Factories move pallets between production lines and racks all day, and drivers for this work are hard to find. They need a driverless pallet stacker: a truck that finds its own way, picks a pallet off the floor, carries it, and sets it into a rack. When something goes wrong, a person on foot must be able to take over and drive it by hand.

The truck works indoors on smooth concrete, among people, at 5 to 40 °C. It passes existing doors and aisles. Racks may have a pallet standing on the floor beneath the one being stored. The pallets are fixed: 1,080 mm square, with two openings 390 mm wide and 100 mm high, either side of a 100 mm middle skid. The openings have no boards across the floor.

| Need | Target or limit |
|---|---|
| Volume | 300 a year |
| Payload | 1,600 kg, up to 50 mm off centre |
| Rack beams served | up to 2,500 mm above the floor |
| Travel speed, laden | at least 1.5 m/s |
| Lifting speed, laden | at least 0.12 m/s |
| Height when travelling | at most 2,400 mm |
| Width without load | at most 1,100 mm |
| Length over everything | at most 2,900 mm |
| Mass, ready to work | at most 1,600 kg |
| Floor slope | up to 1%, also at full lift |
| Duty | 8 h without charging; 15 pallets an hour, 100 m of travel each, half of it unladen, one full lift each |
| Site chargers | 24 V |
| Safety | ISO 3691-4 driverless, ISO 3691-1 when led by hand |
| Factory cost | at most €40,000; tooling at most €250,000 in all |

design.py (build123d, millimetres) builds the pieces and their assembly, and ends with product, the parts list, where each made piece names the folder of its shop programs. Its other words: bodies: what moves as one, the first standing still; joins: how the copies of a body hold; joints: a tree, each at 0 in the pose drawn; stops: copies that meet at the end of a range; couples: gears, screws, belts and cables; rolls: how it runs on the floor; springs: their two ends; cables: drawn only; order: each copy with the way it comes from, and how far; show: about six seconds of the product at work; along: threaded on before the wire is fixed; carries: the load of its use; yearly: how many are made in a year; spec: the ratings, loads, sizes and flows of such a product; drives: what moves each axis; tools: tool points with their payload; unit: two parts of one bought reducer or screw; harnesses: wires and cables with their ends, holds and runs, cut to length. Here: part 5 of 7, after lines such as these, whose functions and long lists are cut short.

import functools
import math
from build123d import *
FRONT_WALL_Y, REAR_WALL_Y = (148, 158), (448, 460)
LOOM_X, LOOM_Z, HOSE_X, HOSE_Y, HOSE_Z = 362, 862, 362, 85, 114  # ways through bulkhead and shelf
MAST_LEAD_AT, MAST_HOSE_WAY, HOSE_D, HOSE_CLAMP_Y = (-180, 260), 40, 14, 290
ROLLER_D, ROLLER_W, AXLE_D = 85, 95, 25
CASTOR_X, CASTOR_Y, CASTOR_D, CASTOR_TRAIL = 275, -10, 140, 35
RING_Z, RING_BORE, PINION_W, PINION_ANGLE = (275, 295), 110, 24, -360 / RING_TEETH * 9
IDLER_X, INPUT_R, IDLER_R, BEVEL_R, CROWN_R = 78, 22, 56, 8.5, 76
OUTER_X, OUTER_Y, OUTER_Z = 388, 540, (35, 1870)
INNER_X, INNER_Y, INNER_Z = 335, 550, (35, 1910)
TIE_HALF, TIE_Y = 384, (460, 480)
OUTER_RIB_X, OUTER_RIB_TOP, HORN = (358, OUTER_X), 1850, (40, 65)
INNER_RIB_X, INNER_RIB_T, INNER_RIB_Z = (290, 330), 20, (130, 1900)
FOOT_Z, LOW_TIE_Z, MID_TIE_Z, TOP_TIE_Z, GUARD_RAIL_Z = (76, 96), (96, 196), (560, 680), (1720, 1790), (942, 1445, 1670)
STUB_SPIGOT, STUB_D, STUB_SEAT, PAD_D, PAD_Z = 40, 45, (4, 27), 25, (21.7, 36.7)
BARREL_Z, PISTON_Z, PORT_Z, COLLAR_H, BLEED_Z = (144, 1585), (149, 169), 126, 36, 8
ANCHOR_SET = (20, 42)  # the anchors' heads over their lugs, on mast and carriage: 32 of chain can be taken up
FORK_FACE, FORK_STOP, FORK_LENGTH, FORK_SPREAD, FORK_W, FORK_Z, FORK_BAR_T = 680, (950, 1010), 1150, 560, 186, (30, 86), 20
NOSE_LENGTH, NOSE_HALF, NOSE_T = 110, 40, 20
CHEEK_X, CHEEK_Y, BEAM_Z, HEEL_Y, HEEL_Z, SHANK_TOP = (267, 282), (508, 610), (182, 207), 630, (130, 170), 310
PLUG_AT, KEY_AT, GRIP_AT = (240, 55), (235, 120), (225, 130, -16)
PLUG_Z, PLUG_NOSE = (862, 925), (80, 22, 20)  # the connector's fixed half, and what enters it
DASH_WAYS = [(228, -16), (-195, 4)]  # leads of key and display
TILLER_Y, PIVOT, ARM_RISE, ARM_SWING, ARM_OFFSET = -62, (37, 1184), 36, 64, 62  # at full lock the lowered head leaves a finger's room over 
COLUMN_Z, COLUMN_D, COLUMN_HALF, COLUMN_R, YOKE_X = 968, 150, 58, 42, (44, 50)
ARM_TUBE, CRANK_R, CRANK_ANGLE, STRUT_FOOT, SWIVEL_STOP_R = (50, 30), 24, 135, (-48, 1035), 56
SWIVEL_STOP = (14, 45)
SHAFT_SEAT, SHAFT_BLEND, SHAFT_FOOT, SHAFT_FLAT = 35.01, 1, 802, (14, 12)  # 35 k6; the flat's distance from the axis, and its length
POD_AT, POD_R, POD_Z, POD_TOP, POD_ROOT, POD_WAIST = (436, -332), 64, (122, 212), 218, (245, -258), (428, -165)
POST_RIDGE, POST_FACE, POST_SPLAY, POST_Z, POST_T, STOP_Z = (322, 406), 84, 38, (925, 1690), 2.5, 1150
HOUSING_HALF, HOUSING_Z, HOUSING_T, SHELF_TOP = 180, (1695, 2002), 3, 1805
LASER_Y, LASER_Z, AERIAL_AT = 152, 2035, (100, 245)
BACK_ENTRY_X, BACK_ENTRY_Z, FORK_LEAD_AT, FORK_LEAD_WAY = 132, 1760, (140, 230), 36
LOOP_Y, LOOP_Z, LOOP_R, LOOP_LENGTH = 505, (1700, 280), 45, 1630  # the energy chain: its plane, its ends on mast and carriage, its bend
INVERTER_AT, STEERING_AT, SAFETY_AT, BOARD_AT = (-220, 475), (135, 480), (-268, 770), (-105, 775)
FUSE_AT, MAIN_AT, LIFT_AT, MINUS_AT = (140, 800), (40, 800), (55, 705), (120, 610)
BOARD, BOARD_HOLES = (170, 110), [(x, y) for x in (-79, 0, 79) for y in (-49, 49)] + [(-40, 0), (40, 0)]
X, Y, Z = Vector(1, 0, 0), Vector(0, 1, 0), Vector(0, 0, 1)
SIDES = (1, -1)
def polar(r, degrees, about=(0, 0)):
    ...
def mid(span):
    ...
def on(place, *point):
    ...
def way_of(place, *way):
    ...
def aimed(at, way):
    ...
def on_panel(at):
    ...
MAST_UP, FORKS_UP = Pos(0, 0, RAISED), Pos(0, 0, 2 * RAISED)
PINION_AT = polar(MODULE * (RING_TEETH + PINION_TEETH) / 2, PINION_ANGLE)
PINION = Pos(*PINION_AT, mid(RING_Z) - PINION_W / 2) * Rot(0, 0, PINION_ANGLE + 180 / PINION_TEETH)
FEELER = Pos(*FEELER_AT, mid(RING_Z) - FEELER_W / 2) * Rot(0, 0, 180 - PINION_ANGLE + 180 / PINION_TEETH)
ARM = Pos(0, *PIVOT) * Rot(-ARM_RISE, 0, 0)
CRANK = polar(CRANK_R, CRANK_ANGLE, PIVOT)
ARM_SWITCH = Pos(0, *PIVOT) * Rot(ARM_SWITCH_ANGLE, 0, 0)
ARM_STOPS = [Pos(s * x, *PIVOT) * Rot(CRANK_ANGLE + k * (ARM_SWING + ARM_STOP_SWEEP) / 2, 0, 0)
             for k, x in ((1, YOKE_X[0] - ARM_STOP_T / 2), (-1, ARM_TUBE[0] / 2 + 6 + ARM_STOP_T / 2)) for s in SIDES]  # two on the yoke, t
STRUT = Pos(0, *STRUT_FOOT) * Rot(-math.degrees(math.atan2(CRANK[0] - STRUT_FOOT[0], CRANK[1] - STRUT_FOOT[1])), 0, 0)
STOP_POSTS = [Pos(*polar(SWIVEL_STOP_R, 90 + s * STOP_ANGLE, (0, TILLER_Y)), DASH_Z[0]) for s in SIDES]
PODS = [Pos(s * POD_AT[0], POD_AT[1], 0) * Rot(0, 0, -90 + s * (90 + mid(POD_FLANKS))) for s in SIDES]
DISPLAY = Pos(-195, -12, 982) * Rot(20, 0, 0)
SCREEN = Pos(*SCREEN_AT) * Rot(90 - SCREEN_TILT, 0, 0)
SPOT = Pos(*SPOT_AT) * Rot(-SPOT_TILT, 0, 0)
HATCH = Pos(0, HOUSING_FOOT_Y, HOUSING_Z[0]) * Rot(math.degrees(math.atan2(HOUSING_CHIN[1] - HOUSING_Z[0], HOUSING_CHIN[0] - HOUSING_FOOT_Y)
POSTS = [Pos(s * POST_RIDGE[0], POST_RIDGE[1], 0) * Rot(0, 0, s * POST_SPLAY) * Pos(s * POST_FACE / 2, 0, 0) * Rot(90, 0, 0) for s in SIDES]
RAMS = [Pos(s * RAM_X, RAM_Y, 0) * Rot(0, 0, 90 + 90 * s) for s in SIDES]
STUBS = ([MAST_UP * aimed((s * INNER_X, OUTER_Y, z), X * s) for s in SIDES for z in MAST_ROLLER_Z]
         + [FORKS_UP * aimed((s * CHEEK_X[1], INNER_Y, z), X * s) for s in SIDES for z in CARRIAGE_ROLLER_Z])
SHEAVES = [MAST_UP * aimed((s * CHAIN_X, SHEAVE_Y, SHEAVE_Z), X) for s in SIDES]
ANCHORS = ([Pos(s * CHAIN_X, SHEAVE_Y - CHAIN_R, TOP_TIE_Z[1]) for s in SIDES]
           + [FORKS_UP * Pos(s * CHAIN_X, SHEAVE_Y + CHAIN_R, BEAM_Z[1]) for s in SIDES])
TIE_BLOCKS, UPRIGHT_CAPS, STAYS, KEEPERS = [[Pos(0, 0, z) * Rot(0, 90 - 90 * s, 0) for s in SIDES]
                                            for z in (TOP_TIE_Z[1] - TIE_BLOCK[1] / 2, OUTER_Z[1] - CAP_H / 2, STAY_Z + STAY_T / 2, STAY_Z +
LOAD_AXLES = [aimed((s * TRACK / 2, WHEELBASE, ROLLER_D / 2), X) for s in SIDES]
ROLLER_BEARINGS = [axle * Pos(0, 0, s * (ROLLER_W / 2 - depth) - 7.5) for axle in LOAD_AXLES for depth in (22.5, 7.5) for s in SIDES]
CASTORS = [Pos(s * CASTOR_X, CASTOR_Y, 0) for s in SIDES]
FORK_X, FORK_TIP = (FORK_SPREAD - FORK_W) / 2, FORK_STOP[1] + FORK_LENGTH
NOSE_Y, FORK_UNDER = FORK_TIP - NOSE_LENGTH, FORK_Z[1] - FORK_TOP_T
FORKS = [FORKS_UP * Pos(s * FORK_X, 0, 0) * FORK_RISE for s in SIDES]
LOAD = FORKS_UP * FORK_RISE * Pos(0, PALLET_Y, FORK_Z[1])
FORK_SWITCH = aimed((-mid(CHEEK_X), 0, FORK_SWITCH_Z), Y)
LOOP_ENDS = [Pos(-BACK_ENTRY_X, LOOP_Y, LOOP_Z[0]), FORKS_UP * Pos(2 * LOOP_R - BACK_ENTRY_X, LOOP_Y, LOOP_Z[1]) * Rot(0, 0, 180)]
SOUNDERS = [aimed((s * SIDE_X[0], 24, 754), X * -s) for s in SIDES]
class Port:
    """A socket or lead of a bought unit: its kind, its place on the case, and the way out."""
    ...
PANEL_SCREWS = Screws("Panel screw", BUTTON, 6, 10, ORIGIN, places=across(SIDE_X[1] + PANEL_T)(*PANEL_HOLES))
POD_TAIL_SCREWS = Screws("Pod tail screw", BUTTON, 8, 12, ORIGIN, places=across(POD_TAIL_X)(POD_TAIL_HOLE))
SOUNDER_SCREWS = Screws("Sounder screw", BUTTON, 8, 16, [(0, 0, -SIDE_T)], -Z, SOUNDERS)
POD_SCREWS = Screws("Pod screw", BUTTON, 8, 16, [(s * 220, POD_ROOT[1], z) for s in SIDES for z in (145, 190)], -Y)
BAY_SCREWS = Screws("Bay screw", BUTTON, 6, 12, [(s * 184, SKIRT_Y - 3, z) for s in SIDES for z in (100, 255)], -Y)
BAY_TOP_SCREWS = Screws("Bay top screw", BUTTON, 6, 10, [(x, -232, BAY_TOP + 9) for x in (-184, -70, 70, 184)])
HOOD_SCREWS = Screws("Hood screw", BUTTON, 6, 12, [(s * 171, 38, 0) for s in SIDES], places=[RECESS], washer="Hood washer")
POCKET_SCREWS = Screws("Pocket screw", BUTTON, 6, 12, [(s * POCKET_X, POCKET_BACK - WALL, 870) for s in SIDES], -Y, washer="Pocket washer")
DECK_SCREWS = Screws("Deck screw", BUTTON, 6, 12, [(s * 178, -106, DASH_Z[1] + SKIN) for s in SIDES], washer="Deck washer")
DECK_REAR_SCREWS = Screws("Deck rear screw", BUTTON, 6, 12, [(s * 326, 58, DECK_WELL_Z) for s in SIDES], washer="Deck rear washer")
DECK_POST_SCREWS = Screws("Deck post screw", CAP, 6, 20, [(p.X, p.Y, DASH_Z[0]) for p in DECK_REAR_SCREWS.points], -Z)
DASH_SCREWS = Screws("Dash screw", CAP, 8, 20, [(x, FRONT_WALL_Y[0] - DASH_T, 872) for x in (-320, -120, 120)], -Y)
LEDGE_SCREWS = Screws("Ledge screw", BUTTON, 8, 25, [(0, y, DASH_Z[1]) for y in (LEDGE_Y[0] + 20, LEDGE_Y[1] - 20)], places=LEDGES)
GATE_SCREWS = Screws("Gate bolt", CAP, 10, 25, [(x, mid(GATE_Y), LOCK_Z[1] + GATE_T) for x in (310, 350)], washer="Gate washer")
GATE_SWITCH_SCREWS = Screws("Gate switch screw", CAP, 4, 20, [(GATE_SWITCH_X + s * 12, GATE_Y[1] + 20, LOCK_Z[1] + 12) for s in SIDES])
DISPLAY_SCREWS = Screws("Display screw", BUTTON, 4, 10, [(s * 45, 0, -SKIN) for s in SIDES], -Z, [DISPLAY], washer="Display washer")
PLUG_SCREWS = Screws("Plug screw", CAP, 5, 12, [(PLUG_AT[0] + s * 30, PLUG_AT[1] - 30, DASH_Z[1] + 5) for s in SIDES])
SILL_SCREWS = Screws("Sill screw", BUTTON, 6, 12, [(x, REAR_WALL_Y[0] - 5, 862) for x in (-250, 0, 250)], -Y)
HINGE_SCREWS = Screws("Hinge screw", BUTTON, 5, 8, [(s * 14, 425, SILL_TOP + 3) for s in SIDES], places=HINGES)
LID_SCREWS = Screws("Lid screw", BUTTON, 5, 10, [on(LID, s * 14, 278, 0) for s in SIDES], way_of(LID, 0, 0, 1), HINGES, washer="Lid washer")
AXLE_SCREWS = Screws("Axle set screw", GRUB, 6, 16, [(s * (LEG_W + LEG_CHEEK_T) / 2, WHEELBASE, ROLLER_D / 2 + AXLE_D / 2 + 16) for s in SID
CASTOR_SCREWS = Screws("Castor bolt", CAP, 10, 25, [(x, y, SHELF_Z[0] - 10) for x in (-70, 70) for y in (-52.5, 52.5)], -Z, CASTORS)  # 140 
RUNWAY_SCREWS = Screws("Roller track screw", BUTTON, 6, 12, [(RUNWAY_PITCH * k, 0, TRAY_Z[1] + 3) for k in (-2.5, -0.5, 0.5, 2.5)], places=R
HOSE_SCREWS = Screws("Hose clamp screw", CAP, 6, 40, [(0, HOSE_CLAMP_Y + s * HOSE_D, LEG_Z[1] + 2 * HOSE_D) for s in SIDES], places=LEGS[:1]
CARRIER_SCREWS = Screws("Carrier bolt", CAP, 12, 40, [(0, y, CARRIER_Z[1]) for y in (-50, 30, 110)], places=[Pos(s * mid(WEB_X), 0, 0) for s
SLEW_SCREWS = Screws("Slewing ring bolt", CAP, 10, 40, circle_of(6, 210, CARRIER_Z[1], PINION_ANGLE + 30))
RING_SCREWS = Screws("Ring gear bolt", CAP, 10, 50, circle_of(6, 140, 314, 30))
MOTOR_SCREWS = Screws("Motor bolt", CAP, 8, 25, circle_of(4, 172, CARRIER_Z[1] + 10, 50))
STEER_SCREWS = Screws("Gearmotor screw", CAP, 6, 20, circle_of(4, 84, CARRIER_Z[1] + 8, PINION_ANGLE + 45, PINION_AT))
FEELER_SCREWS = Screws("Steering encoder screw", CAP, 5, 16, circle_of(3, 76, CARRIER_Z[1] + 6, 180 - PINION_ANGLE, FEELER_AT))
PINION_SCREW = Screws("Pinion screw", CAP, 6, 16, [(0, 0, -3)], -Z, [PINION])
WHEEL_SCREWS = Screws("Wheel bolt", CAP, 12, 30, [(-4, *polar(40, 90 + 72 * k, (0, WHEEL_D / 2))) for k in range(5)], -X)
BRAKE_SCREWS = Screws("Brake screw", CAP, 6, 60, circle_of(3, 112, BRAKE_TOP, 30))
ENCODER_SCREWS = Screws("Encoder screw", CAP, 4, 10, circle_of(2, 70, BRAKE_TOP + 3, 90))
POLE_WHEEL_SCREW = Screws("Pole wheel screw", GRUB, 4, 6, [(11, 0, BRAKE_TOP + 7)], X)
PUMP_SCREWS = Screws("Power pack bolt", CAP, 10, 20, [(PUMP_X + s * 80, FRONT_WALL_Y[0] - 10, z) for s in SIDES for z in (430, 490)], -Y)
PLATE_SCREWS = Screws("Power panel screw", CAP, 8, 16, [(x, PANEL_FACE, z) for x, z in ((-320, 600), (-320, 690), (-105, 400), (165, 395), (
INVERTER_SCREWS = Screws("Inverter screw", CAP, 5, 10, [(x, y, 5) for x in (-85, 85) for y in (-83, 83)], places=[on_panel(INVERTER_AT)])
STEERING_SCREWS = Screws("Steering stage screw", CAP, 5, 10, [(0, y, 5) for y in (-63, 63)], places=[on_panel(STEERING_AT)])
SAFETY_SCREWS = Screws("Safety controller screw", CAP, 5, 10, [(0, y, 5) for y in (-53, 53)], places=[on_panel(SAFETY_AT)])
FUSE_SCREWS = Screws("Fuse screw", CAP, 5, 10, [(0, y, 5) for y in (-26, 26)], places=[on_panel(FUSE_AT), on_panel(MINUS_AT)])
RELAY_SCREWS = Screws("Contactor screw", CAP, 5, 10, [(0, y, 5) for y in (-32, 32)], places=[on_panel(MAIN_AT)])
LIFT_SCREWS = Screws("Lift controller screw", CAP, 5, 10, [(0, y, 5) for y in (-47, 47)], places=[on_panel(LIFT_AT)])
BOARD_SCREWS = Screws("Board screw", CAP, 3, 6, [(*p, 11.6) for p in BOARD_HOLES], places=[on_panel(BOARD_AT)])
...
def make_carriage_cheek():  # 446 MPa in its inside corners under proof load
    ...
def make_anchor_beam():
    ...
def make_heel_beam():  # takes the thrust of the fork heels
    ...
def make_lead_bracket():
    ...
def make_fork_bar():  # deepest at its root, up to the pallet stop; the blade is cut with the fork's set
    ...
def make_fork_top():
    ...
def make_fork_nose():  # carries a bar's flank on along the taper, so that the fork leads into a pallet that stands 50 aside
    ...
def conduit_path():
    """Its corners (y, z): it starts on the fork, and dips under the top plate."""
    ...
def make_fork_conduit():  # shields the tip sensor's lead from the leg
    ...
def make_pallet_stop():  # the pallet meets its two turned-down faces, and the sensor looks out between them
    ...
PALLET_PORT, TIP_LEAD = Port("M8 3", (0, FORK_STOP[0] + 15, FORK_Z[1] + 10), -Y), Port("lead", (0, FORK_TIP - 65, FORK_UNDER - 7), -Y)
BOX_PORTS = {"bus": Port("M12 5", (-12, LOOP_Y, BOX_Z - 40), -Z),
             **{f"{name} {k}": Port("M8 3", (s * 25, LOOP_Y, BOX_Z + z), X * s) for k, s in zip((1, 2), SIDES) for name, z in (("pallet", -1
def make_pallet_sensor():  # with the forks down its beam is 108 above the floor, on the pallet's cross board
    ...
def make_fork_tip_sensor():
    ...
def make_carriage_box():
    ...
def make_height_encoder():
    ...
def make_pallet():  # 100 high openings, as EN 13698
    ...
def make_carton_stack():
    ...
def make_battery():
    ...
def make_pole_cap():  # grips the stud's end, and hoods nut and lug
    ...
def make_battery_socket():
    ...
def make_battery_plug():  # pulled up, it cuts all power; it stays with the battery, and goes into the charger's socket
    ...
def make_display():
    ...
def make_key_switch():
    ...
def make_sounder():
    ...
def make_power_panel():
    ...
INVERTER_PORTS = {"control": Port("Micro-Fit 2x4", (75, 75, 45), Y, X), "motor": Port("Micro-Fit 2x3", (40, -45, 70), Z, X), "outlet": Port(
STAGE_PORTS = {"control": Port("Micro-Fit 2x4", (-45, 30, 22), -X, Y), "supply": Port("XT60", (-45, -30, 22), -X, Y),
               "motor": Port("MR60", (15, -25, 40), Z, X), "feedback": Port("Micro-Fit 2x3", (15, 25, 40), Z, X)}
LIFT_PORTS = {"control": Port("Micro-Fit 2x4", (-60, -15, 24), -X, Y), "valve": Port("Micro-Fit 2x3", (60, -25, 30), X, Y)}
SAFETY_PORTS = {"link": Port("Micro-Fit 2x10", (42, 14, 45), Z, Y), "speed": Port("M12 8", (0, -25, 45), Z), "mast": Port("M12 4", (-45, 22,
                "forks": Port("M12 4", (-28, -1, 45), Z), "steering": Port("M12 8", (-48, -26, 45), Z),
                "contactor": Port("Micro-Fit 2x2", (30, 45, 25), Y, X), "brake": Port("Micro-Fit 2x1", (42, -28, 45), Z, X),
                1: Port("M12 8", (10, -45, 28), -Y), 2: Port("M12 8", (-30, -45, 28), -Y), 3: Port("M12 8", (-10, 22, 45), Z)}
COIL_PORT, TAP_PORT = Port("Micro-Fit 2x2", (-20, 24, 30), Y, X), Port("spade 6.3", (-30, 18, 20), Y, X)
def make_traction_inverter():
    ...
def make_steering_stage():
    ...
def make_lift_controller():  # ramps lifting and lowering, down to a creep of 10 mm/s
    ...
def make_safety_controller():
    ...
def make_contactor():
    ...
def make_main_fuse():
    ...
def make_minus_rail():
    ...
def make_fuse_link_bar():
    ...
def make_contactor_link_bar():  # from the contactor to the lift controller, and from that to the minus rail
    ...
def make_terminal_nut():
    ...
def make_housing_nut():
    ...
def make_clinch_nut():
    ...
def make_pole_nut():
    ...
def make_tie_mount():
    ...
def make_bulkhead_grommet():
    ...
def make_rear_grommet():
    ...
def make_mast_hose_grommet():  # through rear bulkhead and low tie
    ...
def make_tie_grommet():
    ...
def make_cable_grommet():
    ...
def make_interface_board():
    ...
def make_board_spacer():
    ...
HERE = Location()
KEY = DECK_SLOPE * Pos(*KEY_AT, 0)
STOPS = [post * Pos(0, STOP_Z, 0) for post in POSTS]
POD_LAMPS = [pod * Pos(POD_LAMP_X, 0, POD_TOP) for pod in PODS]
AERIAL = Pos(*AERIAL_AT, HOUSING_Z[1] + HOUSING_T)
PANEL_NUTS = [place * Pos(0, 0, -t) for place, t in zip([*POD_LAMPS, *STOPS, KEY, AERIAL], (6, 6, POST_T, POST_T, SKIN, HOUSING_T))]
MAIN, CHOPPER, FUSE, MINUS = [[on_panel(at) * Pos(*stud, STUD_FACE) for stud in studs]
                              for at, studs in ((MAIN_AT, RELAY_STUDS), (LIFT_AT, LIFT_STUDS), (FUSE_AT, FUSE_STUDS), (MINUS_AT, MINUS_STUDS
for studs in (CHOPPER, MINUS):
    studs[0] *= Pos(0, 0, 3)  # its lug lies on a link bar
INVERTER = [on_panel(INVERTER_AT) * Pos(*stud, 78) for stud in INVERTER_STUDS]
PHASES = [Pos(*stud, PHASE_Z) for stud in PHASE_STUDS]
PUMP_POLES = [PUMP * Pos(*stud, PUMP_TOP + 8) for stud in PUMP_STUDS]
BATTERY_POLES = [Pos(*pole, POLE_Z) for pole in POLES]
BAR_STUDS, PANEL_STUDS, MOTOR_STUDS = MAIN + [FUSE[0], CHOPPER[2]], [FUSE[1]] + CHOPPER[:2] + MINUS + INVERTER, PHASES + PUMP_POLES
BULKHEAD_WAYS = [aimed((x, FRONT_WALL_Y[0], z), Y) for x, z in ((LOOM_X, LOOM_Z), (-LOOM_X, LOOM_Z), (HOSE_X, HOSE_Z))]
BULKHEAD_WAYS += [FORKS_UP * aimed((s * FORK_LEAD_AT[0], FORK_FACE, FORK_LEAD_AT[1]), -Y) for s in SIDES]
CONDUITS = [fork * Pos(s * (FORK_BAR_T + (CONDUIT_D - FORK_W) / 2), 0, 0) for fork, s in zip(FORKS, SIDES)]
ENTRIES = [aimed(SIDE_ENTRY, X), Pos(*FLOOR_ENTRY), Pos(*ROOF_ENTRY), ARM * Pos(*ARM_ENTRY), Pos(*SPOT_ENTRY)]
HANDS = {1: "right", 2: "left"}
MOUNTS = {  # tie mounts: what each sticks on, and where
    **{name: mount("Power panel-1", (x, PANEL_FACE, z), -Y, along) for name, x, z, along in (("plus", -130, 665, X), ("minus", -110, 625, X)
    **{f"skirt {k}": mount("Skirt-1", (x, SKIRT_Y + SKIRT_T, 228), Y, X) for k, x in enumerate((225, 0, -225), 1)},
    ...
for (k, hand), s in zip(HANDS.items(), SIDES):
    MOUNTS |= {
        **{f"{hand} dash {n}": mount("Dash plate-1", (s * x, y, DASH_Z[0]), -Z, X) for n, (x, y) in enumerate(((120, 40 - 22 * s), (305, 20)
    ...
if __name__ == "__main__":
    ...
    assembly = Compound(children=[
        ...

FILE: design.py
        *[place * make_swivel_stop() for place in (TILLER * Pos(0, SWIVEL_STOP_R, DISC_Z[1] - SWIVEL_STOP[1]), *STOP_POSTS)],  # Swivel stop
        *[Pos(s * mid(YOKE_X), 0, 0) * make_yoke_cheek() for s in SIDES],  # Yoke cheek
        ARM_SWITCH * make_arm_switch(),  # Arm switch-1
        HERE * make_right_column_shell(),  # Right column shell-1
        HERE * make_left_column_shell(),  # Left column shell-1
        column_front() * make_column_cover(),  # Column cover-1
        aimed((0, *PIVOT), X) * make_pivot_pin(),  # Pivot pin-1
        aimed((-YOKE_X[1], *STRUT_FOOT), X) * make_strut_pin(),  # Strut pin-1
        aimed((0, *CRANK), X) * make_crank_pin(),  # Crank pin-1
        *[place * make_arm_stop() for place in ARM_STOPS],  # Arm stop
        Pos(STRUT_X, 0, 0) * STRUT * make_gas_spring(),  # Gas spring-1
        *[place * make_strut_collar() for place in COLLARS],  # Strut collar
        ARM * make_tiller_arm(),  # Tiller arm-1
        *[ARM * Pos(s * (ARM_TUBE[0] / 2 + 3), 0, 0) * make_arm_lug() for s in SIDES],  # Arm lug
        *[aimed((s * (ARM_TUBE[0] / 2 + 6), *PIVOT), X * s) * make_arm_bush() for s in SIDES],  # Arm bush
        ARM * Pos(0, 36, ARM_OFFSET) * make_arm_plug(),  # Arm plug-1
        UPPER_HEAD * make_upper_head_shell(),  # Upper head shell-1
        LOWER_HEAD * make_lower_head_shell(),  # Lower head shell-1
        LOWER_HEAD * make_tiller_switch(),  # Tiller switch-1
        LOWER_HEAD * make_travel_shaft(),  # Travel shaft-1
        LOWER_HEAD * make_reversing_plunger(),  # Reversing plunger-1
        *[LOWER_HEAD * Plane((0, BUTTERFLY_Y, 0), Y, X * -s).location * make_butterfly() for s in SIDES],  # Butterfly
        UPPER_HEAD * Pos(0, HEAD_END - 3, 0) * Rot(90, 0, 0) * make_belly_button(),  # Belly button-1
        HERE * make_right_pod_wall(),  # Right pod wall-1
        HERE * make_left_pod_wall(),  # Left pod wall-1
        *[place * make_pod_top() for place in (HERE, Pos(0, 0, POD_Z[1] + POD_TOP) * Rot(0, 180, 0))],  # Pod top
        *[pod * make_pod_lid() for pod in PODS],  # Pod lid
        *[pod * make_pod_web() for pod in PODS],  # Pod web
        *[pod * make_scanner_guard() for pod in PODS],  # Scanner guard
        *[pod * make_safety_scanner() for pod in PODS],  # Safety scanner
        *[place * make_pod_lamp() for place in POD_LAMPS],  # Pod lamp
        *[place * make_panel_nut() for place in PANEL_NUTS],  # Panel nut
        HERE * make_right_post(),  # Right post-1
        HERE * make_left_post(),  # Left post-1
        Pos(0, TIE_Y[0], 0) * Rot(90, 0, 0) * make_mast_guard(),  # Mast guard-1
        *[post * make_signal_strip() for post in POSTS],  # Signal strip
        POSTS[0] * make_keypad(),  # Keypad-1
        *[place * make_stop_button() for place in STOPS],  # Stop button
        HERE * make_screen_bracket(),  # Screen bracket-1
        SCREEN * make_touchscreen(),  # Touchscreen-1
        SCREEN * make_touchscreen_glass(),  # Touchscreen glass-1
        SCREEN * make_touchscreen_bezel(),  # Touchscreen bezel-1
        HERE * make_right_housing_side(),  # Right housing side-1
        HERE * make_left_housing_side(),  # Left housing side-1
        HERE * make_housing_belly(),  # Housing belly-1
        HATCH * make_housing_hatch(),  # Housing hatch-1
        *[bar * make_housing_bar() for bar in BARS],  # Housing bar
        HERE * make_housing_roof(),  # Housing roof-1
        *[Pos(p.X, p.Y, HOUSING_Z[1] + HOUSING_T) * make_laser_spacer() for p in LEVEL_SCREWS.points],  # Laser spacer
        *[place * make_housing_nut() for place in COMPUTER_SCREWS.nuts(HOUSING_T + 4) + LEVEL_SCREWS.nuts(LASER_Z - HOUSING_Z[1])],  # Housing nut
        *[place * make_clinch_nut() for place in KEYPAD_SCREWS.nuts(6 + POST_T) + STRIP_SCREWS.nuts(4 + POST_T) + HATCH_SCREWS.nuts(2 + HOUSING_T) + FACE_SCREWS.nuts(POST_T)],  # Clinch nut
        HERE * make_laser_plate(),  # Laser plate-1
        HERE * make_laser_base(),  # Laser base-1
        HERE * make_laser_body(),  # Laser body-1
        HERE * make_laser_window(),  # Laser window-1
        HERE * make_laser_cap(),  # Laser cap-1
        AERIAL * make_aerial(),  # Aerial-1
        HERE * make_spot_bracket(),  # Spot bracket-1
        SPOT * make_spot_lamp(),  # Spot lamp-1
        HERE * make_navigation_computer(),  # Navigation computer-1
        *[axle * make_load_roller() for axle in LOAD_AXLES],  # Load roller
        *[axle * make_load_roller_hub() for axle in LOAD_AXLES],  # Load roller hub
        *[place * make_roller_bearing_outer() for place in ROLLER_BEARINGS],  # Roller bearing outer
        *[place * make_roller_bearing_inner() for place in ROLLER_BEARINGS],  # Roller bearing inner
        *[axle * Pos(0, 0, s * (ROLLER_W / 2 + 1.2)) * make_roller_shim() for axle in LOAD_AXLES for s in SIDES],  # Roller shim
        *[axle * make_roller_axle() for axle in LOAD_AXLES],  # Roller axle
        *[castor * make_castor_plate() for castor in CASTORS],  # Castor plate
        *[castor * make_castor_fork() for castor in CASTORS],  # Castor fork
        *[castor * make_castor_arm() for castor in CASTORS],  # Castor arm
        *[castor * spring * make_castor_spring() for castor in CASTORS for spring in CASTOR_SPRINGS],  # Castor spring
        *[castor * spring * Rot(0, 0, 30) * make_castor_stop() for castor in CASTORS for spring in CASTOR_SPRINGS],  # Castor stop
        *[castor * aimed((0, CASTOR_TRAIL, CASTOR_D / 2), X) * make_castor_wheel() for castor in CASTORS],  # Castor wheel
        HERE * make_drive_carrier(),  # Drive carrier-1

        HERE * make_slewing_ring_outer(),  # Slewing ring outer-1
        HERE * make_slewing_ring_inner(),  # Slewing ring inner-1
        Pos(0, 0, RING_Z[0]) * make_ring_gear(),  # Ring gear-1
        PINION * make_steering_pinion(),  # Steering pinion-1
        PINION * make_pinion_washer(),  # Pinion washer-1
        PINION * make_steering_shaft(),  # Steering shaft-1
        HERE * make_steering_motor(),  # Steering motor-1
        HERE * make_steering_encoder(),  # Steering encoder-1
        FEELER * make_measuring_pinion(),  # Measuring pinion-1
        HERE * make_gearbox_case(),  # Gearbox case-1
        HERE * make_gearbox_input(),  # Gearbox input-1
        Pos(IDLER_X, 0, 0) * make_gearbox_idler(),  # Gearbox idler-1
        HERE * make_gearbox_output(),  # Gearbox output-1
        HERE * make_drive_wheel_rim(),  # Drive wheel rim-1
        AXLE * make_drive_tyre(),  # Drive tyre-1
        HERE * make_traction_stator(),  # Traction stator-1
        HERE * make_traction_rotor(),  # Traction rotor-1
        HERE * make_brake(),  # Brake-1
        HERE * make_brake_disc(),  # Brake disc-1
        HERE * make_speed_encoder(),  # Speed encoder-1
        HERE * make_pole_wheel(),  # Pole wheel-1
        *[Pos(s * OUTER_X, OUTER_Y, 0) * Rot(0, 0, 90 - 90 * s) * make_outer_upright() for s in SIDES],  # Outer upright
        *[Pos(s * mid(OUTER_RIB_X), 0, 0) * make_outer_rib() for s in SIDES],  # Outer rib
        *[Pos(s * (OUTER_X - HORN[0] / 2), 0, 0) * make_upright_horn() for s in SIDES],  # Upright horn
        HERE * make_low_tie(),  # Low tie-1
        HERE * make_middle_tie(),  # Middle tie-1
        *[Pos(0, 0, z) * make_guard_rail() for z in GUARD_RAIL_Z],  # Guard rail
        HERE * make_top_tie(),  # Top tie-1
        *[place * make_tie_block() for place in TIE_BLOCKS],  # Tie block
        *[place * make_upright_cap() for place in UPRIGHT_CAPS],  # Upright cap
        HERE * make_mast_foot(),  # Mast foot-1
        *[place * make_ram_stay() for place in STAYS],  # Ram stay
        *[place * make_ram_keeper() for place in KEEPERS],  # Ram keeper
        *[place * make_anchor_lug() for place in ANCHORS[:2]],  # Anchor lug
        MAST_UP * Pos(INNER_X, INNER_Y, 0) * make_right_inner_upright(),  # Right inner upright-1
        MAST_UP * Pos(-INNER_X, INNER_Y, 0) * make_left_inner_upright(),  # Left inner upright-1
        *[MAST_UP * Pos(s * mid(INNER_RIB_X), 0, 0) * make_inner_rib() for s in SIDES],  # Inner rib
        MAST_UP * make_mast_head(),  # Mast head-1
        MAST_UP * make_wire_anchor(),  # Wire anchor-1
        *[place * make_sheave_lug() for place in SHEAVE_LUGS],  # Sheave lug
        MAST_UP * make_foot_tie(),  # Foot tie-1
        *[stub * make_roller_stub() for stub in STUBS],  # Roller stub
        *[stub * make_mast_roller() for stub in STUBS],  # Mast roller
        *[stub * make_mast_roller_hub() for stub in STUBS],  # Mast roller hub
        *[stub * Pos(0, 0, STUB_SEAT[1] + 0.05) * make_roller_circlip() for stub in STUBS],  # Roller circlip
        *[stub * make_thrust_pad() for stub in STUBS],  # Thrust pad
        *[place * make_chain_sheave() for place in SHEAVES],  # Chain sheave
        *[place * make_sheave_bush() for place in SHEAVES],  # Sheave bush
        *[place * make_sheave_pin() for place in SHEAVES],  # Sheave pin
        *[place * Pos(0, 0, ANCHOR_SET[k // 2]) * make_chain_anchor() for k, place in enumerate(ANCHORS)],  # Chain anchor
        *[place * Pos(0, 0, z) * make_anchor_nut() for place in ANCHORS for z in (0, -25 - 14.8)],  # Anchor nut
        *[ram * make_ram_foot() for ram in RAMS],  # Ram foot
        *[ram * make_ram_barrel() for ram in RAMS],  # Ram barrel
        *[ram * Pos(0, 0, BARREL_Z[1]) * make_ram_collar() for ram in RAMS],  # Ram collar
        *[ram * Pos(0, 0, GLAND_Z) * make_ram_gland() for ram in RAMS],  # Ram gland
        *[ram * Pos(0, 0, GLAND_Z) * make_gland_ring() for ram in RAMS],  # Gland ring
        *[ram * Pos(0, 0, GLAND_Z) * make_rod_seal() for ram in RAMS],  # Rod seal
        *[ram * Pos(0, 0, GLAND_Z) * make_rod_wiper() for ram in RAMS],  # Rod wiper
        *[MAST_UP * ram * make_plunger() for ram in RAMS],  # Plunger
        *[MAST_UP * ram * make_stop_piston() for ram in RAMS],  # Stop piston
        *[ram * aimed((27, 0, PORT_Z), X) * make_burst_valve() for ram in RAMS],  # Burst valve
        *[ram * aimed((33, 0, BARREL_Z[1] + BLEED_Z), X) * make_bleed_valve() for ram in RAMS],  # Bleed valve
        HERE * make_hydraulic_tee(),  # Hydraulic tee-1
        HERE * make_load_scanner(),  # Load scanner-1
        HERE * make_mast_switch(),  # Mast switch-1
        FORK_SWITCH * make_fork_switch(),  # Fork switch-1
        *[FORK_SWITCH * Pos(0, 0, y) * make_fork_switch_nut() for y in (REAR_WALL_Y[1], REAR_WALL_Y[0] - 4)],  # Fork switch nut
        HERE * make_valve_block(),  # Valve block-1
        PUMP * make_pump_motor(),  # Pump motor-1
        PUMP * make_gear_pump(),  # Gear pump-1
        PUMP * make_suction_strainer(),  # Suction strainer-1
        PUMP * make_oil_tank(),  # Oil tank-1
        FORKS_UP * make_carriage_plate(),  # Carriage plate-1
        *[FORKS_UP * Pos(s * mid(CHEEK_X), 0, 0) * make_carriage_cheek() for s in SIDES],  # Carriage cheek
        FORKS_UP * make_anchor_beam(),  # Anchor beam-1
        FORKS_UP * make_heel_beam(),  # Heel beam-1
        *[FORKS_UP * Pos(k * FORK_X + s * (FORK_W - FORK_BAR_T) / 2, 0, 0) * make_fork_bar() for k in SIDES for s in SIDES],  # Fork bar
        *[fork * make_fork_top() for fork in FORKS],  # Fork top
        *[fork * Pos(0, 0, FORK_UNDER - NOSE_T / 2) * Rot(0, 90 - 90 * s, 0) * make_fork_nose() for fork in FORKS for s in SIDES],  # Fork nose
        *[place * make_fork_conduit() for place in CONDUITS],  # Fork conduit
        *[fork * make_fork_tip_sensor() for fork in FORKS],  # Fork tip sensor
        *[fork * make_pallet_stop() for fork in FORKS],  # Pallet stop
        *[fork * make_pallet_sensor() for fork in FORKS],  # Pallet sensor
        FORKS_UP * make_lead_bracket(),  # Lead bracket-1
        LOOP_ENDS[0] * make_lead_lug(),  # Lead lug-1
        Pos(-BACK_ENTRY_X - 13, LOOP_Y, 0) * make_chain_trough(),  # Chain trough-1
        *[place * make_chain_end() for place in LOOP_ENDS],  # Chain end
        make_energy_chain(),  # Energy chain-1
        FORKS_UP * make_carriage_box(),  # Carriage box-1
        HERE * make_height_encoder(),  # Height encoder-1
        LOAD * make_pallet(),  # Pallet-1
        *[LOAD * Pos(s * 267, k * 267, 38) * make_carton_stack() for s in SIDES for k in SIDES],  # Carton stack
        HERE * make_battery(),  # Battery-1
        *[pole * make_pole_cap() for pole in BATTERY_POLES],  # Pole cap
        HERE * make_battery_socket(),  # Battery socket-1
        HERE * make_battery_plug(),  # Battery plug-1
        DISPLAY * make_display(),  # Display-1
        KEY * make_key_switch(),  # Key switch-1
        *[place * make_sounder() for place in SOUNDERS],  # Sounder
        HERE * make_power_panel(),  # Power panel-1
        on_panel(INVERTER_AT) * make_traction_inverter(),  # Traction inverter-1
        on_panel(STEERING_AT) * make_steering_stage(),  # Steering stage-1
        on_panel(SAFETY_AT) * make_safety_controller(),  # Safety controller-1
        on_panel(MAIN_AT) * make_contactor(),  # Contactor-1
        on_panel(LIFT_AT) * make_lift_controller(),  # Lift controller-1
        on_panel(FUSE_AT) * make_main_fuse(),  # Main fuse-1
        on_panel(MINUS_AT) * make_minus_rail(),  # Minus rail-1
        MAIN[1] * make_fuse_link_bar(),  # Fuse link bar-1
        *[stud * Rot(0, 0, -90) * make_contactor_link_bar() for stud in (MAIN[0], CHOPPER[2])],  # Contactor link bar
        *[stud * Pos(0, 0, 3) * make_terminal_nut() for stud in BAR_STUDS + PANEL_STUDS + MOTOR_STUDS],  # Terminal nut
        *[pole * Pos(0, 0, 3) * make_pole_nut() for pole in BATTERY_POLES],  # Pole nut
        *[place * make_tie_mount() for _, place in MOUNTS.values()],  # Tie mount
        *[place * make_bulkhead_grommet() for place in BULKHEAD_WAYS],  # Bulkhead grommet
        *[place * make_cable_grommet() for place in ENTRIES],  # Cable grommet
        aimed((MAST_LEAD_AT[0], REAR_WALL_Y[0], MAST_LEAD_AT[1]), Y) * make_rear_grommet(),  # Rear grommet-1
        aimed((0, REAR_WALL_Y[0], PORT_Z), Y) * make_mast_hose_grommet(),  # Mast hose grommet-1
        aimed((-BACK_ENTRY_X, TIE_Y[0], BACK_ENTRY_Z), Y) * make_tie_grommet(),  # Tie grommet-1
        on_panel(BOARD_AT) * Pos(0, 0, 10) * make_interface_board(),  # Interface board-1
        *[on_panel(BOARD_AT) * Pos(*hole, 0) * make_board_spacer() for hole in BOARD_HOLES],  # Board spacer
        *PANEL_SCREWS.fitted(),  # Panel screw
        *POD_TAIL_SCREWS.fitted(),  # Pod tail screw
        *SOUNDER_SCREWS.fitted(),  # Sounder screw
        *POD_SCREWS.fitted(),  # Pod screw
        *BAY_SCREWS.fitted(),  # Bay screw
        *BAY_TOP_SCREWS.fitted(),  # Bay top screw
        *HOOD_SCREWS.fitted(),  # Hood screw
        *POCKET_SCREWS.fitted(),  # Pocket screw
        *DECK_SCREWS.fitted(),  # Deck screw
        *DECK_REAR_SCREWS.fitted(),  # Deck rear screw
        *DECK_POST_SCREWS.fitted(),  # Deck post screw
        *DASH_SCREWS.fitted(),  # Dash screw
        *DISPLAY_SCREWS.fitted(),  # Display screw
        *PLUG_SCREWS.fitted(),  # Plug screw
        *SILL_SCREWS.fitted(),  # Sill screw
        *HINGE_SCREWS.fitted(),  # Hinge screw
        *LID_SCREWS.fitted(),  # Lid screw
        *AXLE_SCREWS.fitted(),  # Axle set screw
        *CASTOR_SCREWS.fitted(),  # Castor bolt
        *CARRIER_SCREWS.fitted(),  # Carrier bolt
        *SLEW_SCREWS.fitted(),  # Slewing ring bolt
        *RING_SCREWS.fitted(),  # Ring gear bolt
        *MOTOR_SCREWS.fitted(),  # Motor bolt
        *STEER_SCREWS.fitted(),  # Gearmotor screw
        *PINION_SCREW.fitted(),  # Pinion screw
        *WHEEL_SCREWS.fitted(),  # Wheel bolt
        *BRAKE_SCREWS.fitted(),  # Brake screw
        *ENCODER_SCREWS.fitted(),  # Encoder screw
        *PUMP_SCREWS.fitted(),  # Power pack bolt
        *PLATE_SCREWS.fitted(),  # Power panel screw
        *INVERTER_SCREWS.fitted(),  # Inverter screw
        *STEERING_SCREWS.fitted(),  # Steering stage screw
        *SAFETY_SCREWS.fitted(),  # Safety controller screw
        *FUSE_SCREWS.fitted(),  # Fuse screw
        *RELAY_SCREWS.fitted(),  # Contactor screw
        *BOARD_SCREWS.fitted(),  # Board screw
        *MAST_SCREWS.fitted(),  # Mast bolt
        *FOOT_TIE_SCREWS.fitted(),  # Foot tie bolt
        *RAM_SCREWS.fitted(),  # Ram foot screw
        *PISTON_SCREWS.fitted(),  # Piston screw
        *PLUNGER_SCREWS.fitted(),  # Plunger screw
        *SHEAVE_SCREWS.fitted(),  # Sheave set screw
        *TEE_SCREWS.fitted(),  # Tee screw
        *WIRE_SCREWS.fitted(),  # Height encoder screw
        *SADDLE_SCREWS.fitted(),  # Pallet stop screw
        *SENSOR_SCREWS.fitted(),  # Pallet sensor screw
        *LEAD_SCREWS.fitted(),  # Lead bracket screw
        *BOX_SCREWS.fitted(),  # Carriage box screw
        *POST_SCREWS.fitted(),  # Post screw
        *STRIP_SCREWS.fitted(),  # Signal strip screw
        *KEYPAD_SCREWS.fitted(),  # Keypad screw
        *BRACKET_SCREWS.fitted(),  # Screen bracket screw
        *SCREEN_SCREWS.fitted(),  # Screen screw
        *HOUSING_SCREWS.fitted(),  # Housing bolt
        *ROOF_SCREWS.fitted(),  # Roof screw
        *HATCH_SCREWS.fitted(),  # Hatch screw
        *COMPUTER_SCREWS.fitted(),  # Computer screw
        *SPOT_SCREWS.fitted(),  # Spot lamp screw
        *LEVEL_SCREWS.fitted(),  # Laser plate screw
        *LASER_SCREWS.fitted(),  # Laser screw
        *SCANNER_SCREWS.fitted(),  # Scanner screw
        *SHIELD_SCREWS.fitted(),  # Scanner guard screw
        *TILLER_SCREWS.fitted(),  # Tiller housing screw
        *ANGLE_SCREWS.fitted(),  # Tiller sensor screw
        *COLUMN_SCREWS.fitted(),  # Column screw
        *PIVOT_SCREWS.fitted(),  # Pivot screw
        *HEAD_SCREWS.fitted(),  # Tiller head screw
        *SWITCH_SCREWS.fitted(),  # Tiller switch screw
        *SHELL_SCREWS.fitted(),  # Shell screw
        *COLLAR_SCREWS.fitted(),  # Collar set screw
        *GEAR_PUMP_SCREWS.fitted(),  # Gear pump bolt
        *TANK_SCREWS.fitted(),  # Tank screw
        *UPRIGHT_SCREWS.fitted(),  # Upright cap screw
        *FACE_SCREWS.fitted(),  # Post face screw
        *RUNWAY_SCREWS.fitted(),  # Roller track screw
        *HOSE_SCREWS.fitted(),  # Hose clamp screw
        *PAD_SCREWS.fitted(),  # Thrust pad screw
        *LOAD_SCANNER_SCREWS.fitted(),  # Load scanner screw
        *MAST_SWITCH_SCREWS.fitted(),  # Mast switch screw
        *TIP_SCREWS.fitted(),  # Fork tip sensor screw
        *LOOP_SCREWS.fitted(),  # Chain end screw
        *LIFT_SCREWS.fitted(),  # Lift controller screw
        *ARM_SWITCH_SCREWS.fitted(),  # Arm switch screw
        *LEDGE_SCREWS.fitted(),  # Ledge screw
        *GATE_SCREWS.fitted(),  # Gate bolt
        *GATE_SWITCH_SCREWS.fitted(),  # Gate switch screw
        *FEELER_SCREWS.fitted(),  # Steering encoder screw
        *POLE_WHEEL_SCREW.fitted(),  # Pole wheel screw
        *KEEPER_SCREWS.fitted(),  # Ram keeper screw
        *GUARD_SCREWS.fitted(),  # Mast guard screw
        *SPOT_BRACKET_SCREWS.fitted(),  # Spot bracket screw
        *HUB_SCREW.fitted(),  # Sensor hub screw
        *FLANGE_SCREWS.fitted(),  # Tiller flange bolt
        *GATE_SCREWS.washers(),  # Gate washer
        *HOSE_SCREWS.washers(),  # Hose clamp washer
        *HOOD_SCREWS.washers(),  # Hood washer
        *POCKET_SCREWS.washers(),  # Pocket washer
        *DECK_SCREWS.washers(),  # Deck washer
        *DECK_REAR_SCREWS.washers(),  # Deck rear washer
        *DISPLAY_SCREWS.washers(),  # Display washer
        *LID_SCREWS.washers(),  # Lid washer
        *MAST_SCREWS.washers(),  # Mast washer
        *HOUSING_SCREWS.washers(),  # Housing washer
        *COLUMN_SCREWS.washers(),  # Column washer
        *PIVOT_SCREWS.washers(),  # Pivot washer
        *HEAD_SCREWS.washers(),  # Tiller head washer
        *SWITCH_SCREWS.washers(),  # Tiller switch washer
    ])

# ---------------------------------------------------------------- wiring
# Rails: BAT+  24 V from the battery, through its plug and the 160 A fuse; 105 A without end. Wires' amps are rms over a working cycle: the pump runs for 15% of it.
#        DRIVE+ behind the main contactor: traction inverter (250 A peak), its 20 A steering outlet, and the lift controller (170 A peak).
#        +24V  from the fuse holder's 10 A tap, through the board's 10 A fuse and the key: controllers, sensors, contactor coil and lamps, 6.5 A at 21 V.
#              Each of the board's eight outlets has a plug-in blade fuse for the wires behind it: 5 A for the computer's 3.1 A, 3 A for the safety controller's 1.8 A, else 2 A.
# Traction motor: inverter, "Phase U" to "Phase W"; its brake and sensor bearing: inverter, "Brake"; second speed channel: safety controller, "Speed encoder".
# Steering motor and its encoder: steering stage, "Steering motor" and "Steering encoder". Pump motor: lift controller, "Pump plus" and "Pump minus".
# Proportional lowering valve and pressure sensor: lift controller, from DRIVE+, "Valve". The board's five drivers switch each strip, each pod lamp, and the horns.
# Into the safety controller, each in two channels: both stop buttons (T1-M1-S1, T2-M2-S2); the three scanners; the encoder on the ring gear, "Steering angle",
# by which it chooses the fields, limits the speed in a turn and checks the steering stage; the mast switch, which allows only 0.3 m/s with the forks over 700;
# the fork switch; the battery's gate switch (GATE1, GATE2); and the tiller's arm switch (ARM1, ARM2). In one: the belly button's NC contact (BELLY).
# Led by hand, the truck brakes with the arm up or right down; in automatic travel it stops when the arm is pulled down.
# Forks first, it travels with the forks over 200, and a broken field of the load scanner stops it. That field is muted only while the fork switch
# says that the carriage hides it, at 0.3 m/s and for a pallet's length by the speed encoder; the fork tip sensors then look ahead.
# A trip acts by three separate ways: STO1 and STO2 lock all three power stages and the valve driver; the main contactor, whose coil it switches
# in both poles and whose mirror contact it reads back, takes DRIVE+ away; and its own relays open the brake's lead.
# Laser, screen, spot, height encoder and carriage box hang on the navigation computer, which corrects the fork height for the sag under the
# weighed load. All else shares the truck's CAN bus at 250 kbit/s: a star of twisted branches, with both 120 ohm terminators at its centre on the board.

BUS, STO = ["+24V", "GND", "CANH", "CANL"], ["STO1", "STO2"]
CONTACTS = {"M8 3": (1, 3, 4), "M12 4": (1, 3, 4, 2), "M12 5": (2, 3, 4, 5)}  # plus, minus, signals: IEC 60947-5-2 for switches, CiA 303-1 for CAN
COLOURS = {"+24V": "red", "BAT+": "red", "DRIVE+": "red", "PUMP+": "red", "FUSED": "orange", "GND": "black", "CANH": "yellow", "CANL": "green", "U": "brown", "V": "black", "W": "grey"}


def switched(name):
    return ["+24V", f"{name}_LOW"]


DRIVERS = ["LAMP1", "LAMP2", "STRIP1", "STRIP2", "HORN"]
BRANCHES = {  # the board's sockets: what each feeds, pin after pin, and the amps of its supply wires
    "J1": {"fuse": (["BAT+"], 6.5), "rail": (["GND"], 6.5)},
    "J2": {"safety": (BUS + STO + ["T1", "T2", "S1", "S2", "ARM1", "ARM2", "BELLY", "GATE1", "GATE2"] + DRIVERS, 1.8)},
    "J3": {"inverter": (BUS + STO, 0.1), "stage": (BUS + STO, 0.1)},
    "J4": {"lift": (BUS + STO, 0.1), "spare": ([""], 0)},
    "J5": {"stop": (["T1", "M1", "T2", "M2"], 0), "keypad": (BUS, 0.05), "strip": (switched("STRIP1"), 0.2), "horn": (switched("HORN"), 0.15),
           "gate": (["+24V", "GATE2", "GND", "GATE1"], 0.05)},
    "J6": {"stop": (["M1", "S1", "M2", "S2"], 0), "display": (BUS, 0.1), "strip": (switched("STRIP2"), 0.2)},
    "J7": {"key": (["FUSED", "+24V"], 6.5), "spare": ([""], 0)},
    "J8": {"sensor": (BUS, 0.05), "column": (BUS + ["BELLY"] + BUS[:2] + ["ARM1", "ARM2"], 0.05), "spare": ([""], 0)},
    "J9": {"lamp 1": (switched("LAMP1"), 0.05), "lamp 2": (switched("LAMP2"), 0.05), "horn": (switched("HORN"), 0.15)},
    "J10": {"computer": (BUS, 3.1)},
}
PINS = {ref: [f"+24V_{ref}" if net == "+24V" and ref != "J7" else net for nets, _ in branches.values() for net in nets] for ref, branches in BRANCHES.items()}


def end(copy, by, at, out, place=HERE, row=None, **more):
    return Port(by, at, out, row).end(copy, place, **more)


def lug(copy, stud, out, size=8):
    return {"on": copy, "by": f"ring M{size}", "at": list(stud.position), "out": list(out), "row": list(way_of(stud, 0, 0, 1))}


def ties(d, *names):
    """Cable ties on the mounts named, for a bundle of this diameter."""
    on_bench = ("Right post-1", "Left post-1", "Yoke cheek-2")
    return {name: {"tie": f"Tie mount-{k}", "at": list(on(place, 0, 0, 5.3 + d / 2)), "along": list(way_of(place, 1, 0, 0)), **({"after": f"Tie mount-{k}"} if copy in on_bench else {})}
            for k, (name, (copy, place)) in enumerate(MOUNTS.items(), 1) if name in names}


def gripped(k):
    return {"by": f"Cable grommet-{k}", "at": list(on(ENTRIES[k - 1], 0, 0, 1.5)), "along": list(way_of(ENTRIES[k - 1], 0, 0, 1))}


def breakout(at, along):
    return {"at": list(at), "along": list(along)}


def covered(cover, *via):
    return {"via": list(via), "cover": cover}


def conductors(rows, size, paired):
    """Wires and cables for rows of (net, from, to, amps). Toward the ends in `paired` the CAN bus runs as a twisted-pair cable."""
    wires, cables = [], []
    for net, here, there, amps in rows:
        plain, (start, pin), (unit, contact) = net.split("_J")[0], here.split("."), there.split(".")
        colour = COLOURS.get(plain, "blue" if net.endswith("_LOW") else "white")
        amps = 0.02 if net in BUS[2:] or colour == "white" else amps
        if net not in BUS[2:] or unit not in paired:
            wires.append([net, here, there, f"{size} {colour}", amps])
            continue
        if net == "CANH":
            cables.append({"kind": "2x0.34 twisted-pair robot cable, 120 ohm", "d": 4.6, "from": start, "to": unit, "cores": []})
        cables[-1]["cores"].append([net, pin, contact, colour, amps])
    return {"wires": wires, "cables": cables}


def loom(name, after, ref, ends, holds, runs, size="AWG24", paired=(), outlet=None, cables=()):
    """From one socket of the board, and from a heavier `outlet` beside it, to all that they feed."""
    harness = {"name": name, "after": after, "ends": ends, "holds": holds, "runs": runs, "wires": [], "cables": list(cables)}
    for start, socket, gauge in [("board", ref, size)] + [("outlet", outlet, "AWG20")] * bool(outlet):
        far = [(f"{unit}.{k}", amps) for unit, (nets, amps) in BRANCHES[socket].items() for k, _ in enumerate(nets, 1)]
        rows = [(net, f"{start}.{pin}", *there) for pin, (net, there) in enumerate(zip(PINS[socket], far), 1) if net]
        harness["ends"] = {start: {"board": "Interface board-1", "ref": socket}, **harness["ends"]}
        for kind, found in conductors(rows, gauge, paired).items():
            harness[kind] += found
    return harness


def link(name, after, a, b, via, holds=None, **what):
    """One lead or cable between two ends."""
    return {"name": name, "after": after, "ends": {"a": a, "b": b}, "holds": holds or {}, "runs": [["a", *via, "b"]], **what}


def single(size, amps, *nets):
    return [[net, f"a.{k}", f"b.{k}", f"{size} {COLOURS.get(net, 'white')}", amps] for k, net in enumerate(nets, 1)]


def cable(kind, d, nets=(), a="a", b="b", amps=0.1, plugs=(None, None)):
    """Its cores go to the contacts in turn, except in the standard plugs named."""
    colours = ("brown", "blue", "black", "white", "grey", "pink", "green", "yellow")
    cores = [[net, str(here), str(there), colour, amps] for net, colour, here, there in zip(nets, colours, *[CONTACTS.get(plug, range(1, 9)) for plug in plugs])]
    return [{"kind": kind, "d": d, "from": a, "to": b, **({"cores": cores} if cores else {"amps": amps} if amps else {})}]


def battery_lead(name, pole, dx, net):
    plug = end("Battery plug-1", "lead", (PLUG_AT[0] + dx, PLUG_AT[1] + 18, PLUG_Z[1] + 14), Y)
    return {**link(name, "Pole nut-1", lug("Battery-1", pole, -Y, 10), plug, [], wires=single(HEAVY, 105, net)), "runs": [covered("sleeve", "a", 330, "b")]}


def at_socket(dx):
    return end("Battery socket-1", "lead", (PLUG_AT[0] + dx, PLUG_AT[1], PLUG_Z[0]), -Z)


def fork_leads(k):
    """From the carriage box to one fork's pallet sensor and, through its conduit, to its tip sensor; the plugs are wired after threading."""
    hand, fork, conduit = HANDS[k], FORKS[k - 1], [list(on(CONDUITS[k - 1], 0, *corner)) for corner in conduit_path()]
    box = {name: BOX_PORTS[f"{name} {k}"].end("Carriage box-1", FORKS_UP, keyed=f"marked {hand} {name}", fitted_in_place=True) for name in ("pallet", "tip")}
    bracket, beam, top = (f"{hand} {name}" for name in ("bracket", "beam", "fork"))
    return {"name": f"{hand.capitalize()} fork", "after": f"Pallet sensor screw-{2 * k}", "holds": ties(7, bracket, beam, top),
            "ends": {**box, "pallet sensor": PALLET_PORT.end(f"Pallet sensor-{k}", fork, fitted_in_place=True), "tip sensor": TIP_LEAD.end(f"Fork tip sensor-{k}", fork)},
            "runs": [["pallet", 130, bracket], ["tip", 145, bracket], [bracket, 205, beam, 270, list(on(BULKHEAD_WAYS[k + 2], 0, 0, 5)), top],
                     [top, 145, "pallet sensor"], [top, 1370, *conduit, "tip sensor"]],
            "cables": cable("3x0.25 cable", 4, ["+24V", "GND", "PALLET"], "pallet", "pallet sensor", plugs=("M8 3", "M8 3"))
            + cable("3x0.14 cable", 3.2, ["+24V", "GND", "TIP"], "tip", "tip sensor", plugs=("M8 3", None))}


def post_ends(k):
    post, bench = POSTS[k - 1], f"Panel nut-{k + 2}"
    return {"stop": end(f"Stop button-{k}", "spring", (0, STOP_Z, -16), -Z, post, X, pitch=4, after=bench),
            "strip": end(f"Signal strip-{k}", "JST XH 2", (0, STRIP_LEAD_Z, 0), -Z, post, X, after=bench)}


def horn_end(k):
    return end(f"Sounder-{k}", "JST XH 2", (0, 0, 30), Z, SOUNDERS[k - 1])


HEAVY, MEDIUM, HOSE = "50 mm2 flex", "35 mm2 flex", cable("wire-braid hydraulic hose, 330 bar", HOSE_D, amps=0)
SENSOR_CABLE, EIGHT_CORE = "4x0.25 screened robot cable", "8x0.14 screened cable"
SCANNER_NETS = ["+24V", "GND", "OSSD1", "OSSD2", "FIELD1", "FIELD2", "WARN", "RESET"]
POWER_STEP, MAST_STEP, LAST_STEP = "Dash screw-1", "Mast hose grommet-1", "Housing bolt-1"
INVERTER_1, STAGE_1, SAFETY_1, COMPUTER_1 = "Traction inverter-1", "Steering stage-1", "Safety controller-1", "Navigation computer-1"
inverter_end = lambda port: INVERTER_PORTS[port].end(INVERTER_1, on_panel(INVERTER_AT))
stage_end = lambda port: STAGE_PORTS[port].end(STAGE_1, on_panel(STEERING_AT))
lift_end = lambda port: LIFT_PORTS[port].end("Lift controller-1", on_panel(LIFT_AT))
safety_end = lambda port, **more: SAFETY_PORTS[port].end(SAFETY_1, on_panel(SAFETY_AT), **more)
computer_end = lambda port: COMPUTER_PORTS[port].end(COMPUTER_1)
MAST_LEAD_WAY = [MAST_LEAD_AT[0], mid(REAR_WALL_Y), MAST_LEAD_AT[1]]
COLUMN_PLUG, UP_COLUMN = Vector(-YOKE_X[0] + 9, -17, 1061), Vector(0, 0.45, 0.9).normalized()
column_plug = lambda s, mate: {"on": "Yoke cheek-2", "by": "Micro-Fit 2x5", "at": list(COLUMN_PLUG), "out": list(UP_COLUMN * s), "row": list(UP_COLUMN.cross(X)), "mates": mate}

HARNESSES = [
    battery_lead("Battery plus", BATTERY_POLES[0], 25, "BAT+"),
    battery_lead("Battery minus", BATTERY_POLES[1], -25, "GND"),
    link("Truck plus", POWER_STEP, at_socket(25), lug("Main fuse-1", FUSE[1], X), [122], wires=single(HEAVY, 105, "BAT+")),
    link("Truck minus", POWER_STEP, at_socket(-25), lug("Minus rail-1", MINUS[1], Z), [280, [170, 40, 745]], wires=single(HEAVY, 105, "GND")),
    link("Inverter plus", POWER_STEP, lug("Lift controller-1", CHOPPER[0], (-0.8, 0, -0.6)), lug(INVERTER_1, INVERTER[0], Z), [170, "plus", 255], ties(11.6, "plus"), wires=single(HEAVY, 100, "DRIVE+")),
    link("Inverter minus", POWER_STEP, lug("Minus rail-1", MINUS[0], -X), lug(INVERTER_1, INVERTER[1], Z), [205, "minus", 220], ties(11.6, "minus"), wires=single(HEAVY, 100, "GND")),
    link("Pump plus", POWER_STEP, lug("Lift controller-1", CHOPPER[1], X), lug("Pump motor-1", PUMP_POLES[0], -X), [180], wires=single(HEAVY, 65, "PUMP+")),
    link("Pump minus", POWER_STEP, lug("Minus rail-1", MINUS[2], Z), lug("Pump motor-1", PUMP_POLES[1], -X), [160], wires=single(HEAVY, 65, "GND")),
    link("Phase U", POWER_STEP, lug(INVERTER_1, INVERTER[2], Z), lug("Traction stator-1", PHASES[0], -X), [190], wires=single(MEDIUM, 85, "U")),
    link("Phase V", POWER_STEP, lug(INVERTER_1, INVERTER[3], Z), lug("Traction stator-1", PHASES[1], -X), [140], wires=single(MEDIUM, 85, "V")),
    link("Phase W", POWER_STEP, lug(INVERTER_1, INVERTER[4], Z), lug("Traction stator-1", PHASES[2], (-0.8, 0.6, 0)), [95], wires=single(MEDIUM, 85, "W")),
    link("Steering supply", POWER_STEP, inverter_end("outlet"), stage_end("supply"), [185], wires=single("AWG12 flex", 15, "DRIVE+", "GND")),
    link("Steering motor", POWER_STEP, stage_end("motor"), end("Steering motor-1", "lead", (PINION_AT[0], PINION_AT[1] + 36, 500), Y), [165], wires=single("AWG12 flex", 15, "U", "V", "W")),
    link("Steering encoder", POWER_STEP, stage_end("feedback"), end("Steering motor-1", "lead", (PINION_AT[0], PINION_AT[1] + 28, 582), Y), [190],
         cables=cable("6x0.14 screened cable", 5.2, ["+5V", "GND", "CLOCK+", "CLOCK-", "DATA+", "DATA-"])),
    link("Speed encoder", POWER_STEP, safety_end("speed", keyed="marked speed"), SPEED_PORT.end("Speed encoder-1"), [240], cables=cable(EIGHT_CORE, 5.8, ["+24V", "GND", "A+", "A-", "B+", "B-", "Z+", "Z-"])),
    link("Steering angle", POWER_STEP, safety_end("steering", keyed="marked steering"), FEELER_PORT.end("Steering encoder-1"), [430, [-255, -70, 650]],
         cables=cable("4x2x0.14 screened twisted-pair cable", 5.8, ["+24V", "GND", "CLOCK+", "CLOCK-", "DATA1+", "DATA1-", "DATA2+", "DATA2-"])),
    {"name": "Brake", "after": POWER_STEP, "holds": {"fork": breakout((-140, -45, 480), (0.4, -0.4, 0.8))},
     "ends": {"a": inverter_end("motor"), "safety": safety_end("brake"), "brake": end("Brake-1", "lead", (*polar(64, 240), 650), (*polar(1, 240), 0)),
              "sensor": end("Traction stator-1", "lead", (*polar(78, 230), 545), (*polar(1, 230), 0))},
     "runs": [covered("sleeve", "a", 135, "fork"), covered("twisted", "fork", 240, [-100, -90, 590], "brake"), covered("twisted", "fork", 130, "sensor"),
              covered("twisted", "fork", 390, [-190, -70, 640], "safety")],
     "wires": [["BRAKE+", "a.1", "safety.1", "AWG20 red", 1.1], ["RELEASE", "safety.2", "brake.1", "AWG20 orange", 1.1], ["BRAKE-", "a.2", "brake.2", "AWG20 blue", 1.1],
               *[[net, f"a.{k + 2}", f"sensor.{k}", f"AWG24 {colour}", 0.02] for k, (net, colour) in enumerate((("+12V", "red"), ("GND", "black"), ("A", "white"), ("B", "grey")), 1)]]},
    {**link("Contactor", POWER_STEP, safety_end("contactor"), COIL_PORT.end("Contactor-1", on_panel(MAIN_AT)), [], ties(5, "coil 1", "coil 2"),
            wires=single("AWG22", 0.35, "COIL+", "COIL-", "MIRROR1", "MIRROR2")), "runs": [covered("sleeve", "a", 95, "coil 1", 165, "coil 2", 90, "b")]},
    {"name": "Valve", "after": POWER_STEP, "holds": ties(5, "valve block"),
     "ends": {"a": lift_end("valve"), "coil": VALVE_PORT.end("Valve block-1"), "sensor": PRESSURE_PORT.end("Valve block-1")},
     "runs": [covered("sleeve", "a", 290, [205, 110, 600], "valve block"), covered("twisted", "valve block", 110, "coil"), covered("twisted", "valve block", 230, [250, -50, 560], "sensor")],
     "wires": [["VALVE+", "a.1", "coil.1", "AWG22 red", 0.8], ["VALVE-", "a.2", "coil.2", "AWG22 blue", 0.8],
               *[[net, f"a.{k + 2}", f"sensor.{k}", f"AWG22 {colour}", 0.02] for k, (net, colour) in enumerate((("+5V", "orange"), ("GND", "black"), ("PRESSURE", "white")), 1)]]},

    loom("Control supply", POWER_STEP, "J1", {"fuse": TAP_PORT.end("Main fuse-1", on_panel(FUSE_AT)), "rail": TAP_PORT.end("Minus rail-1", on_panel(MINUS_AT))},
         {"fork": breakout((60, 75, 757), X)}, [["board", 130, "fork"], ["fork", 150, [85, 110, 850], "fuse"], ["fork", 140, "rail"]], "AWG16"),
    loom("Safety link", POWER_STEP, "J2", {"safety": safety_end("link")}, {}, [["board", 130, "safety"]], "AWG22"),
    loom("Drive control", POWER_STEP, "J3", {"inverter": inverter_end("control"), "stage": stage_end("control")}, ties(5, "drives"),
         [covered("sleeve", "board", 210, [-90, 95, 660], "drives"), covered("twisted", "drives", 115, "inverter"), covered("twisted", "drives", 175, "stage")]),
    loom("Lift control", POWER_STEP, "J4", {"lift": lift_end("control")}, {}, [covered("twisted", "board", 115, [-55, 100, 715], "lift")]),
    loom("Key", "@deck", "J7", {"key": end("Key switch-1", "spring", (0, 0, -16), -Z, KEY, X, pitch=6, after="Panel nut-5")}, ties(5, "key lead"),
         [covered("sleeve", "board", 285, "key lead", 150, [*DASH_WAYS[0], 905], "key")], "AWG16"),
    loom("Tiller", "Tiller flange bolt-1", "J8", {"sensor": ANGLE_PORT.end("Tiller sensor-1", TILLER), "column": {**column_plug(-1, "Tiller head.plug"), "fitted_in_place": True}}, {},
         [covered("twisted", "board", 190, "sensor"), covered("braid", "board", 540, [-30, -20, 735], *[[0, TILLER_Y, z] for z in (770, SHAFT_FOOT, 900, 985)], "column")],
         "AWG22 flex", ["column"]),
    {"name": "Tiller head", "after": "Collar set screw-7", "holds": {**ties(7.5, "yoke"), "arm": gripped(4)},
     "ends": {"plug": column_plug(1, "Tiller.column"), "head": HEAD_PORT.end("Tiller switch-1", LOWER_HEAD, after="Tiller switch screw-1", fitted_in_place=True),
              "switch": ARM_PORT.end("Arm switch-1", ARM_SWITCH, after="Arm switch screw-1", fitted_in_place=True)},
     "runs": [["plug", 42, "yoke"], covered("braid", "yoke", 168, [-10, 58, 1178], "arm", 345, list(on(UPPER_HEAD, 0, -100, 0)), "head"), covered("twisted", "yoke", 140, [0, -8, 1065], "switch")],
     **conductors([(net, f"plug.{k}", f"head.{k}" if k <= 5 else f"switch.{k - 5}", 0.05) for k, net in enumerate(PINS["J8"][len(BUS):-1], 1)], "AWG22 flex", ["head"])},
    loom("Right loom", LAST_STEP, "J5",
         {**post_ends(1), "keypad": end("Keypad-1", "JST XH 4", (0, KEYPAD_Z, 0), -Z, POSTS[0], X, after="Panel nut-3"), "horn": horn_end(1), "gate": GATE_PORT.end("Gate switch-1")},
         {**ties(9.5, "right dash 1", "right dash 2", "right bay 1", "right bay 2", "right post 1", "right post 2", "right post 3"), **ties(4, "right post 4", "right post 5", "right riser 1")},
         [covered("tape", "board", 280, "right dash 1", 190, "right dash 2", 255, [LOOM_X, mid(FRONT_WALL_Y), LOOM_Z], "right bay 1", 112, "right bay 2", 195, "right post 1", 102, "right post 2"),
          ["right post 2", 90, "stop"], ["right post 2", 112, "right post 3", 82, "keypad"], covered("twisted", "right post 3", 177, "right post 4", 177, "right post 5", 75, "strip"),
          covered("twisted", "right dash 2", 165, "right riser 1", 105, "horn"), covered("sleeve", "right bay 2", 105, "gate")], "AWG22", ["keypad"]),
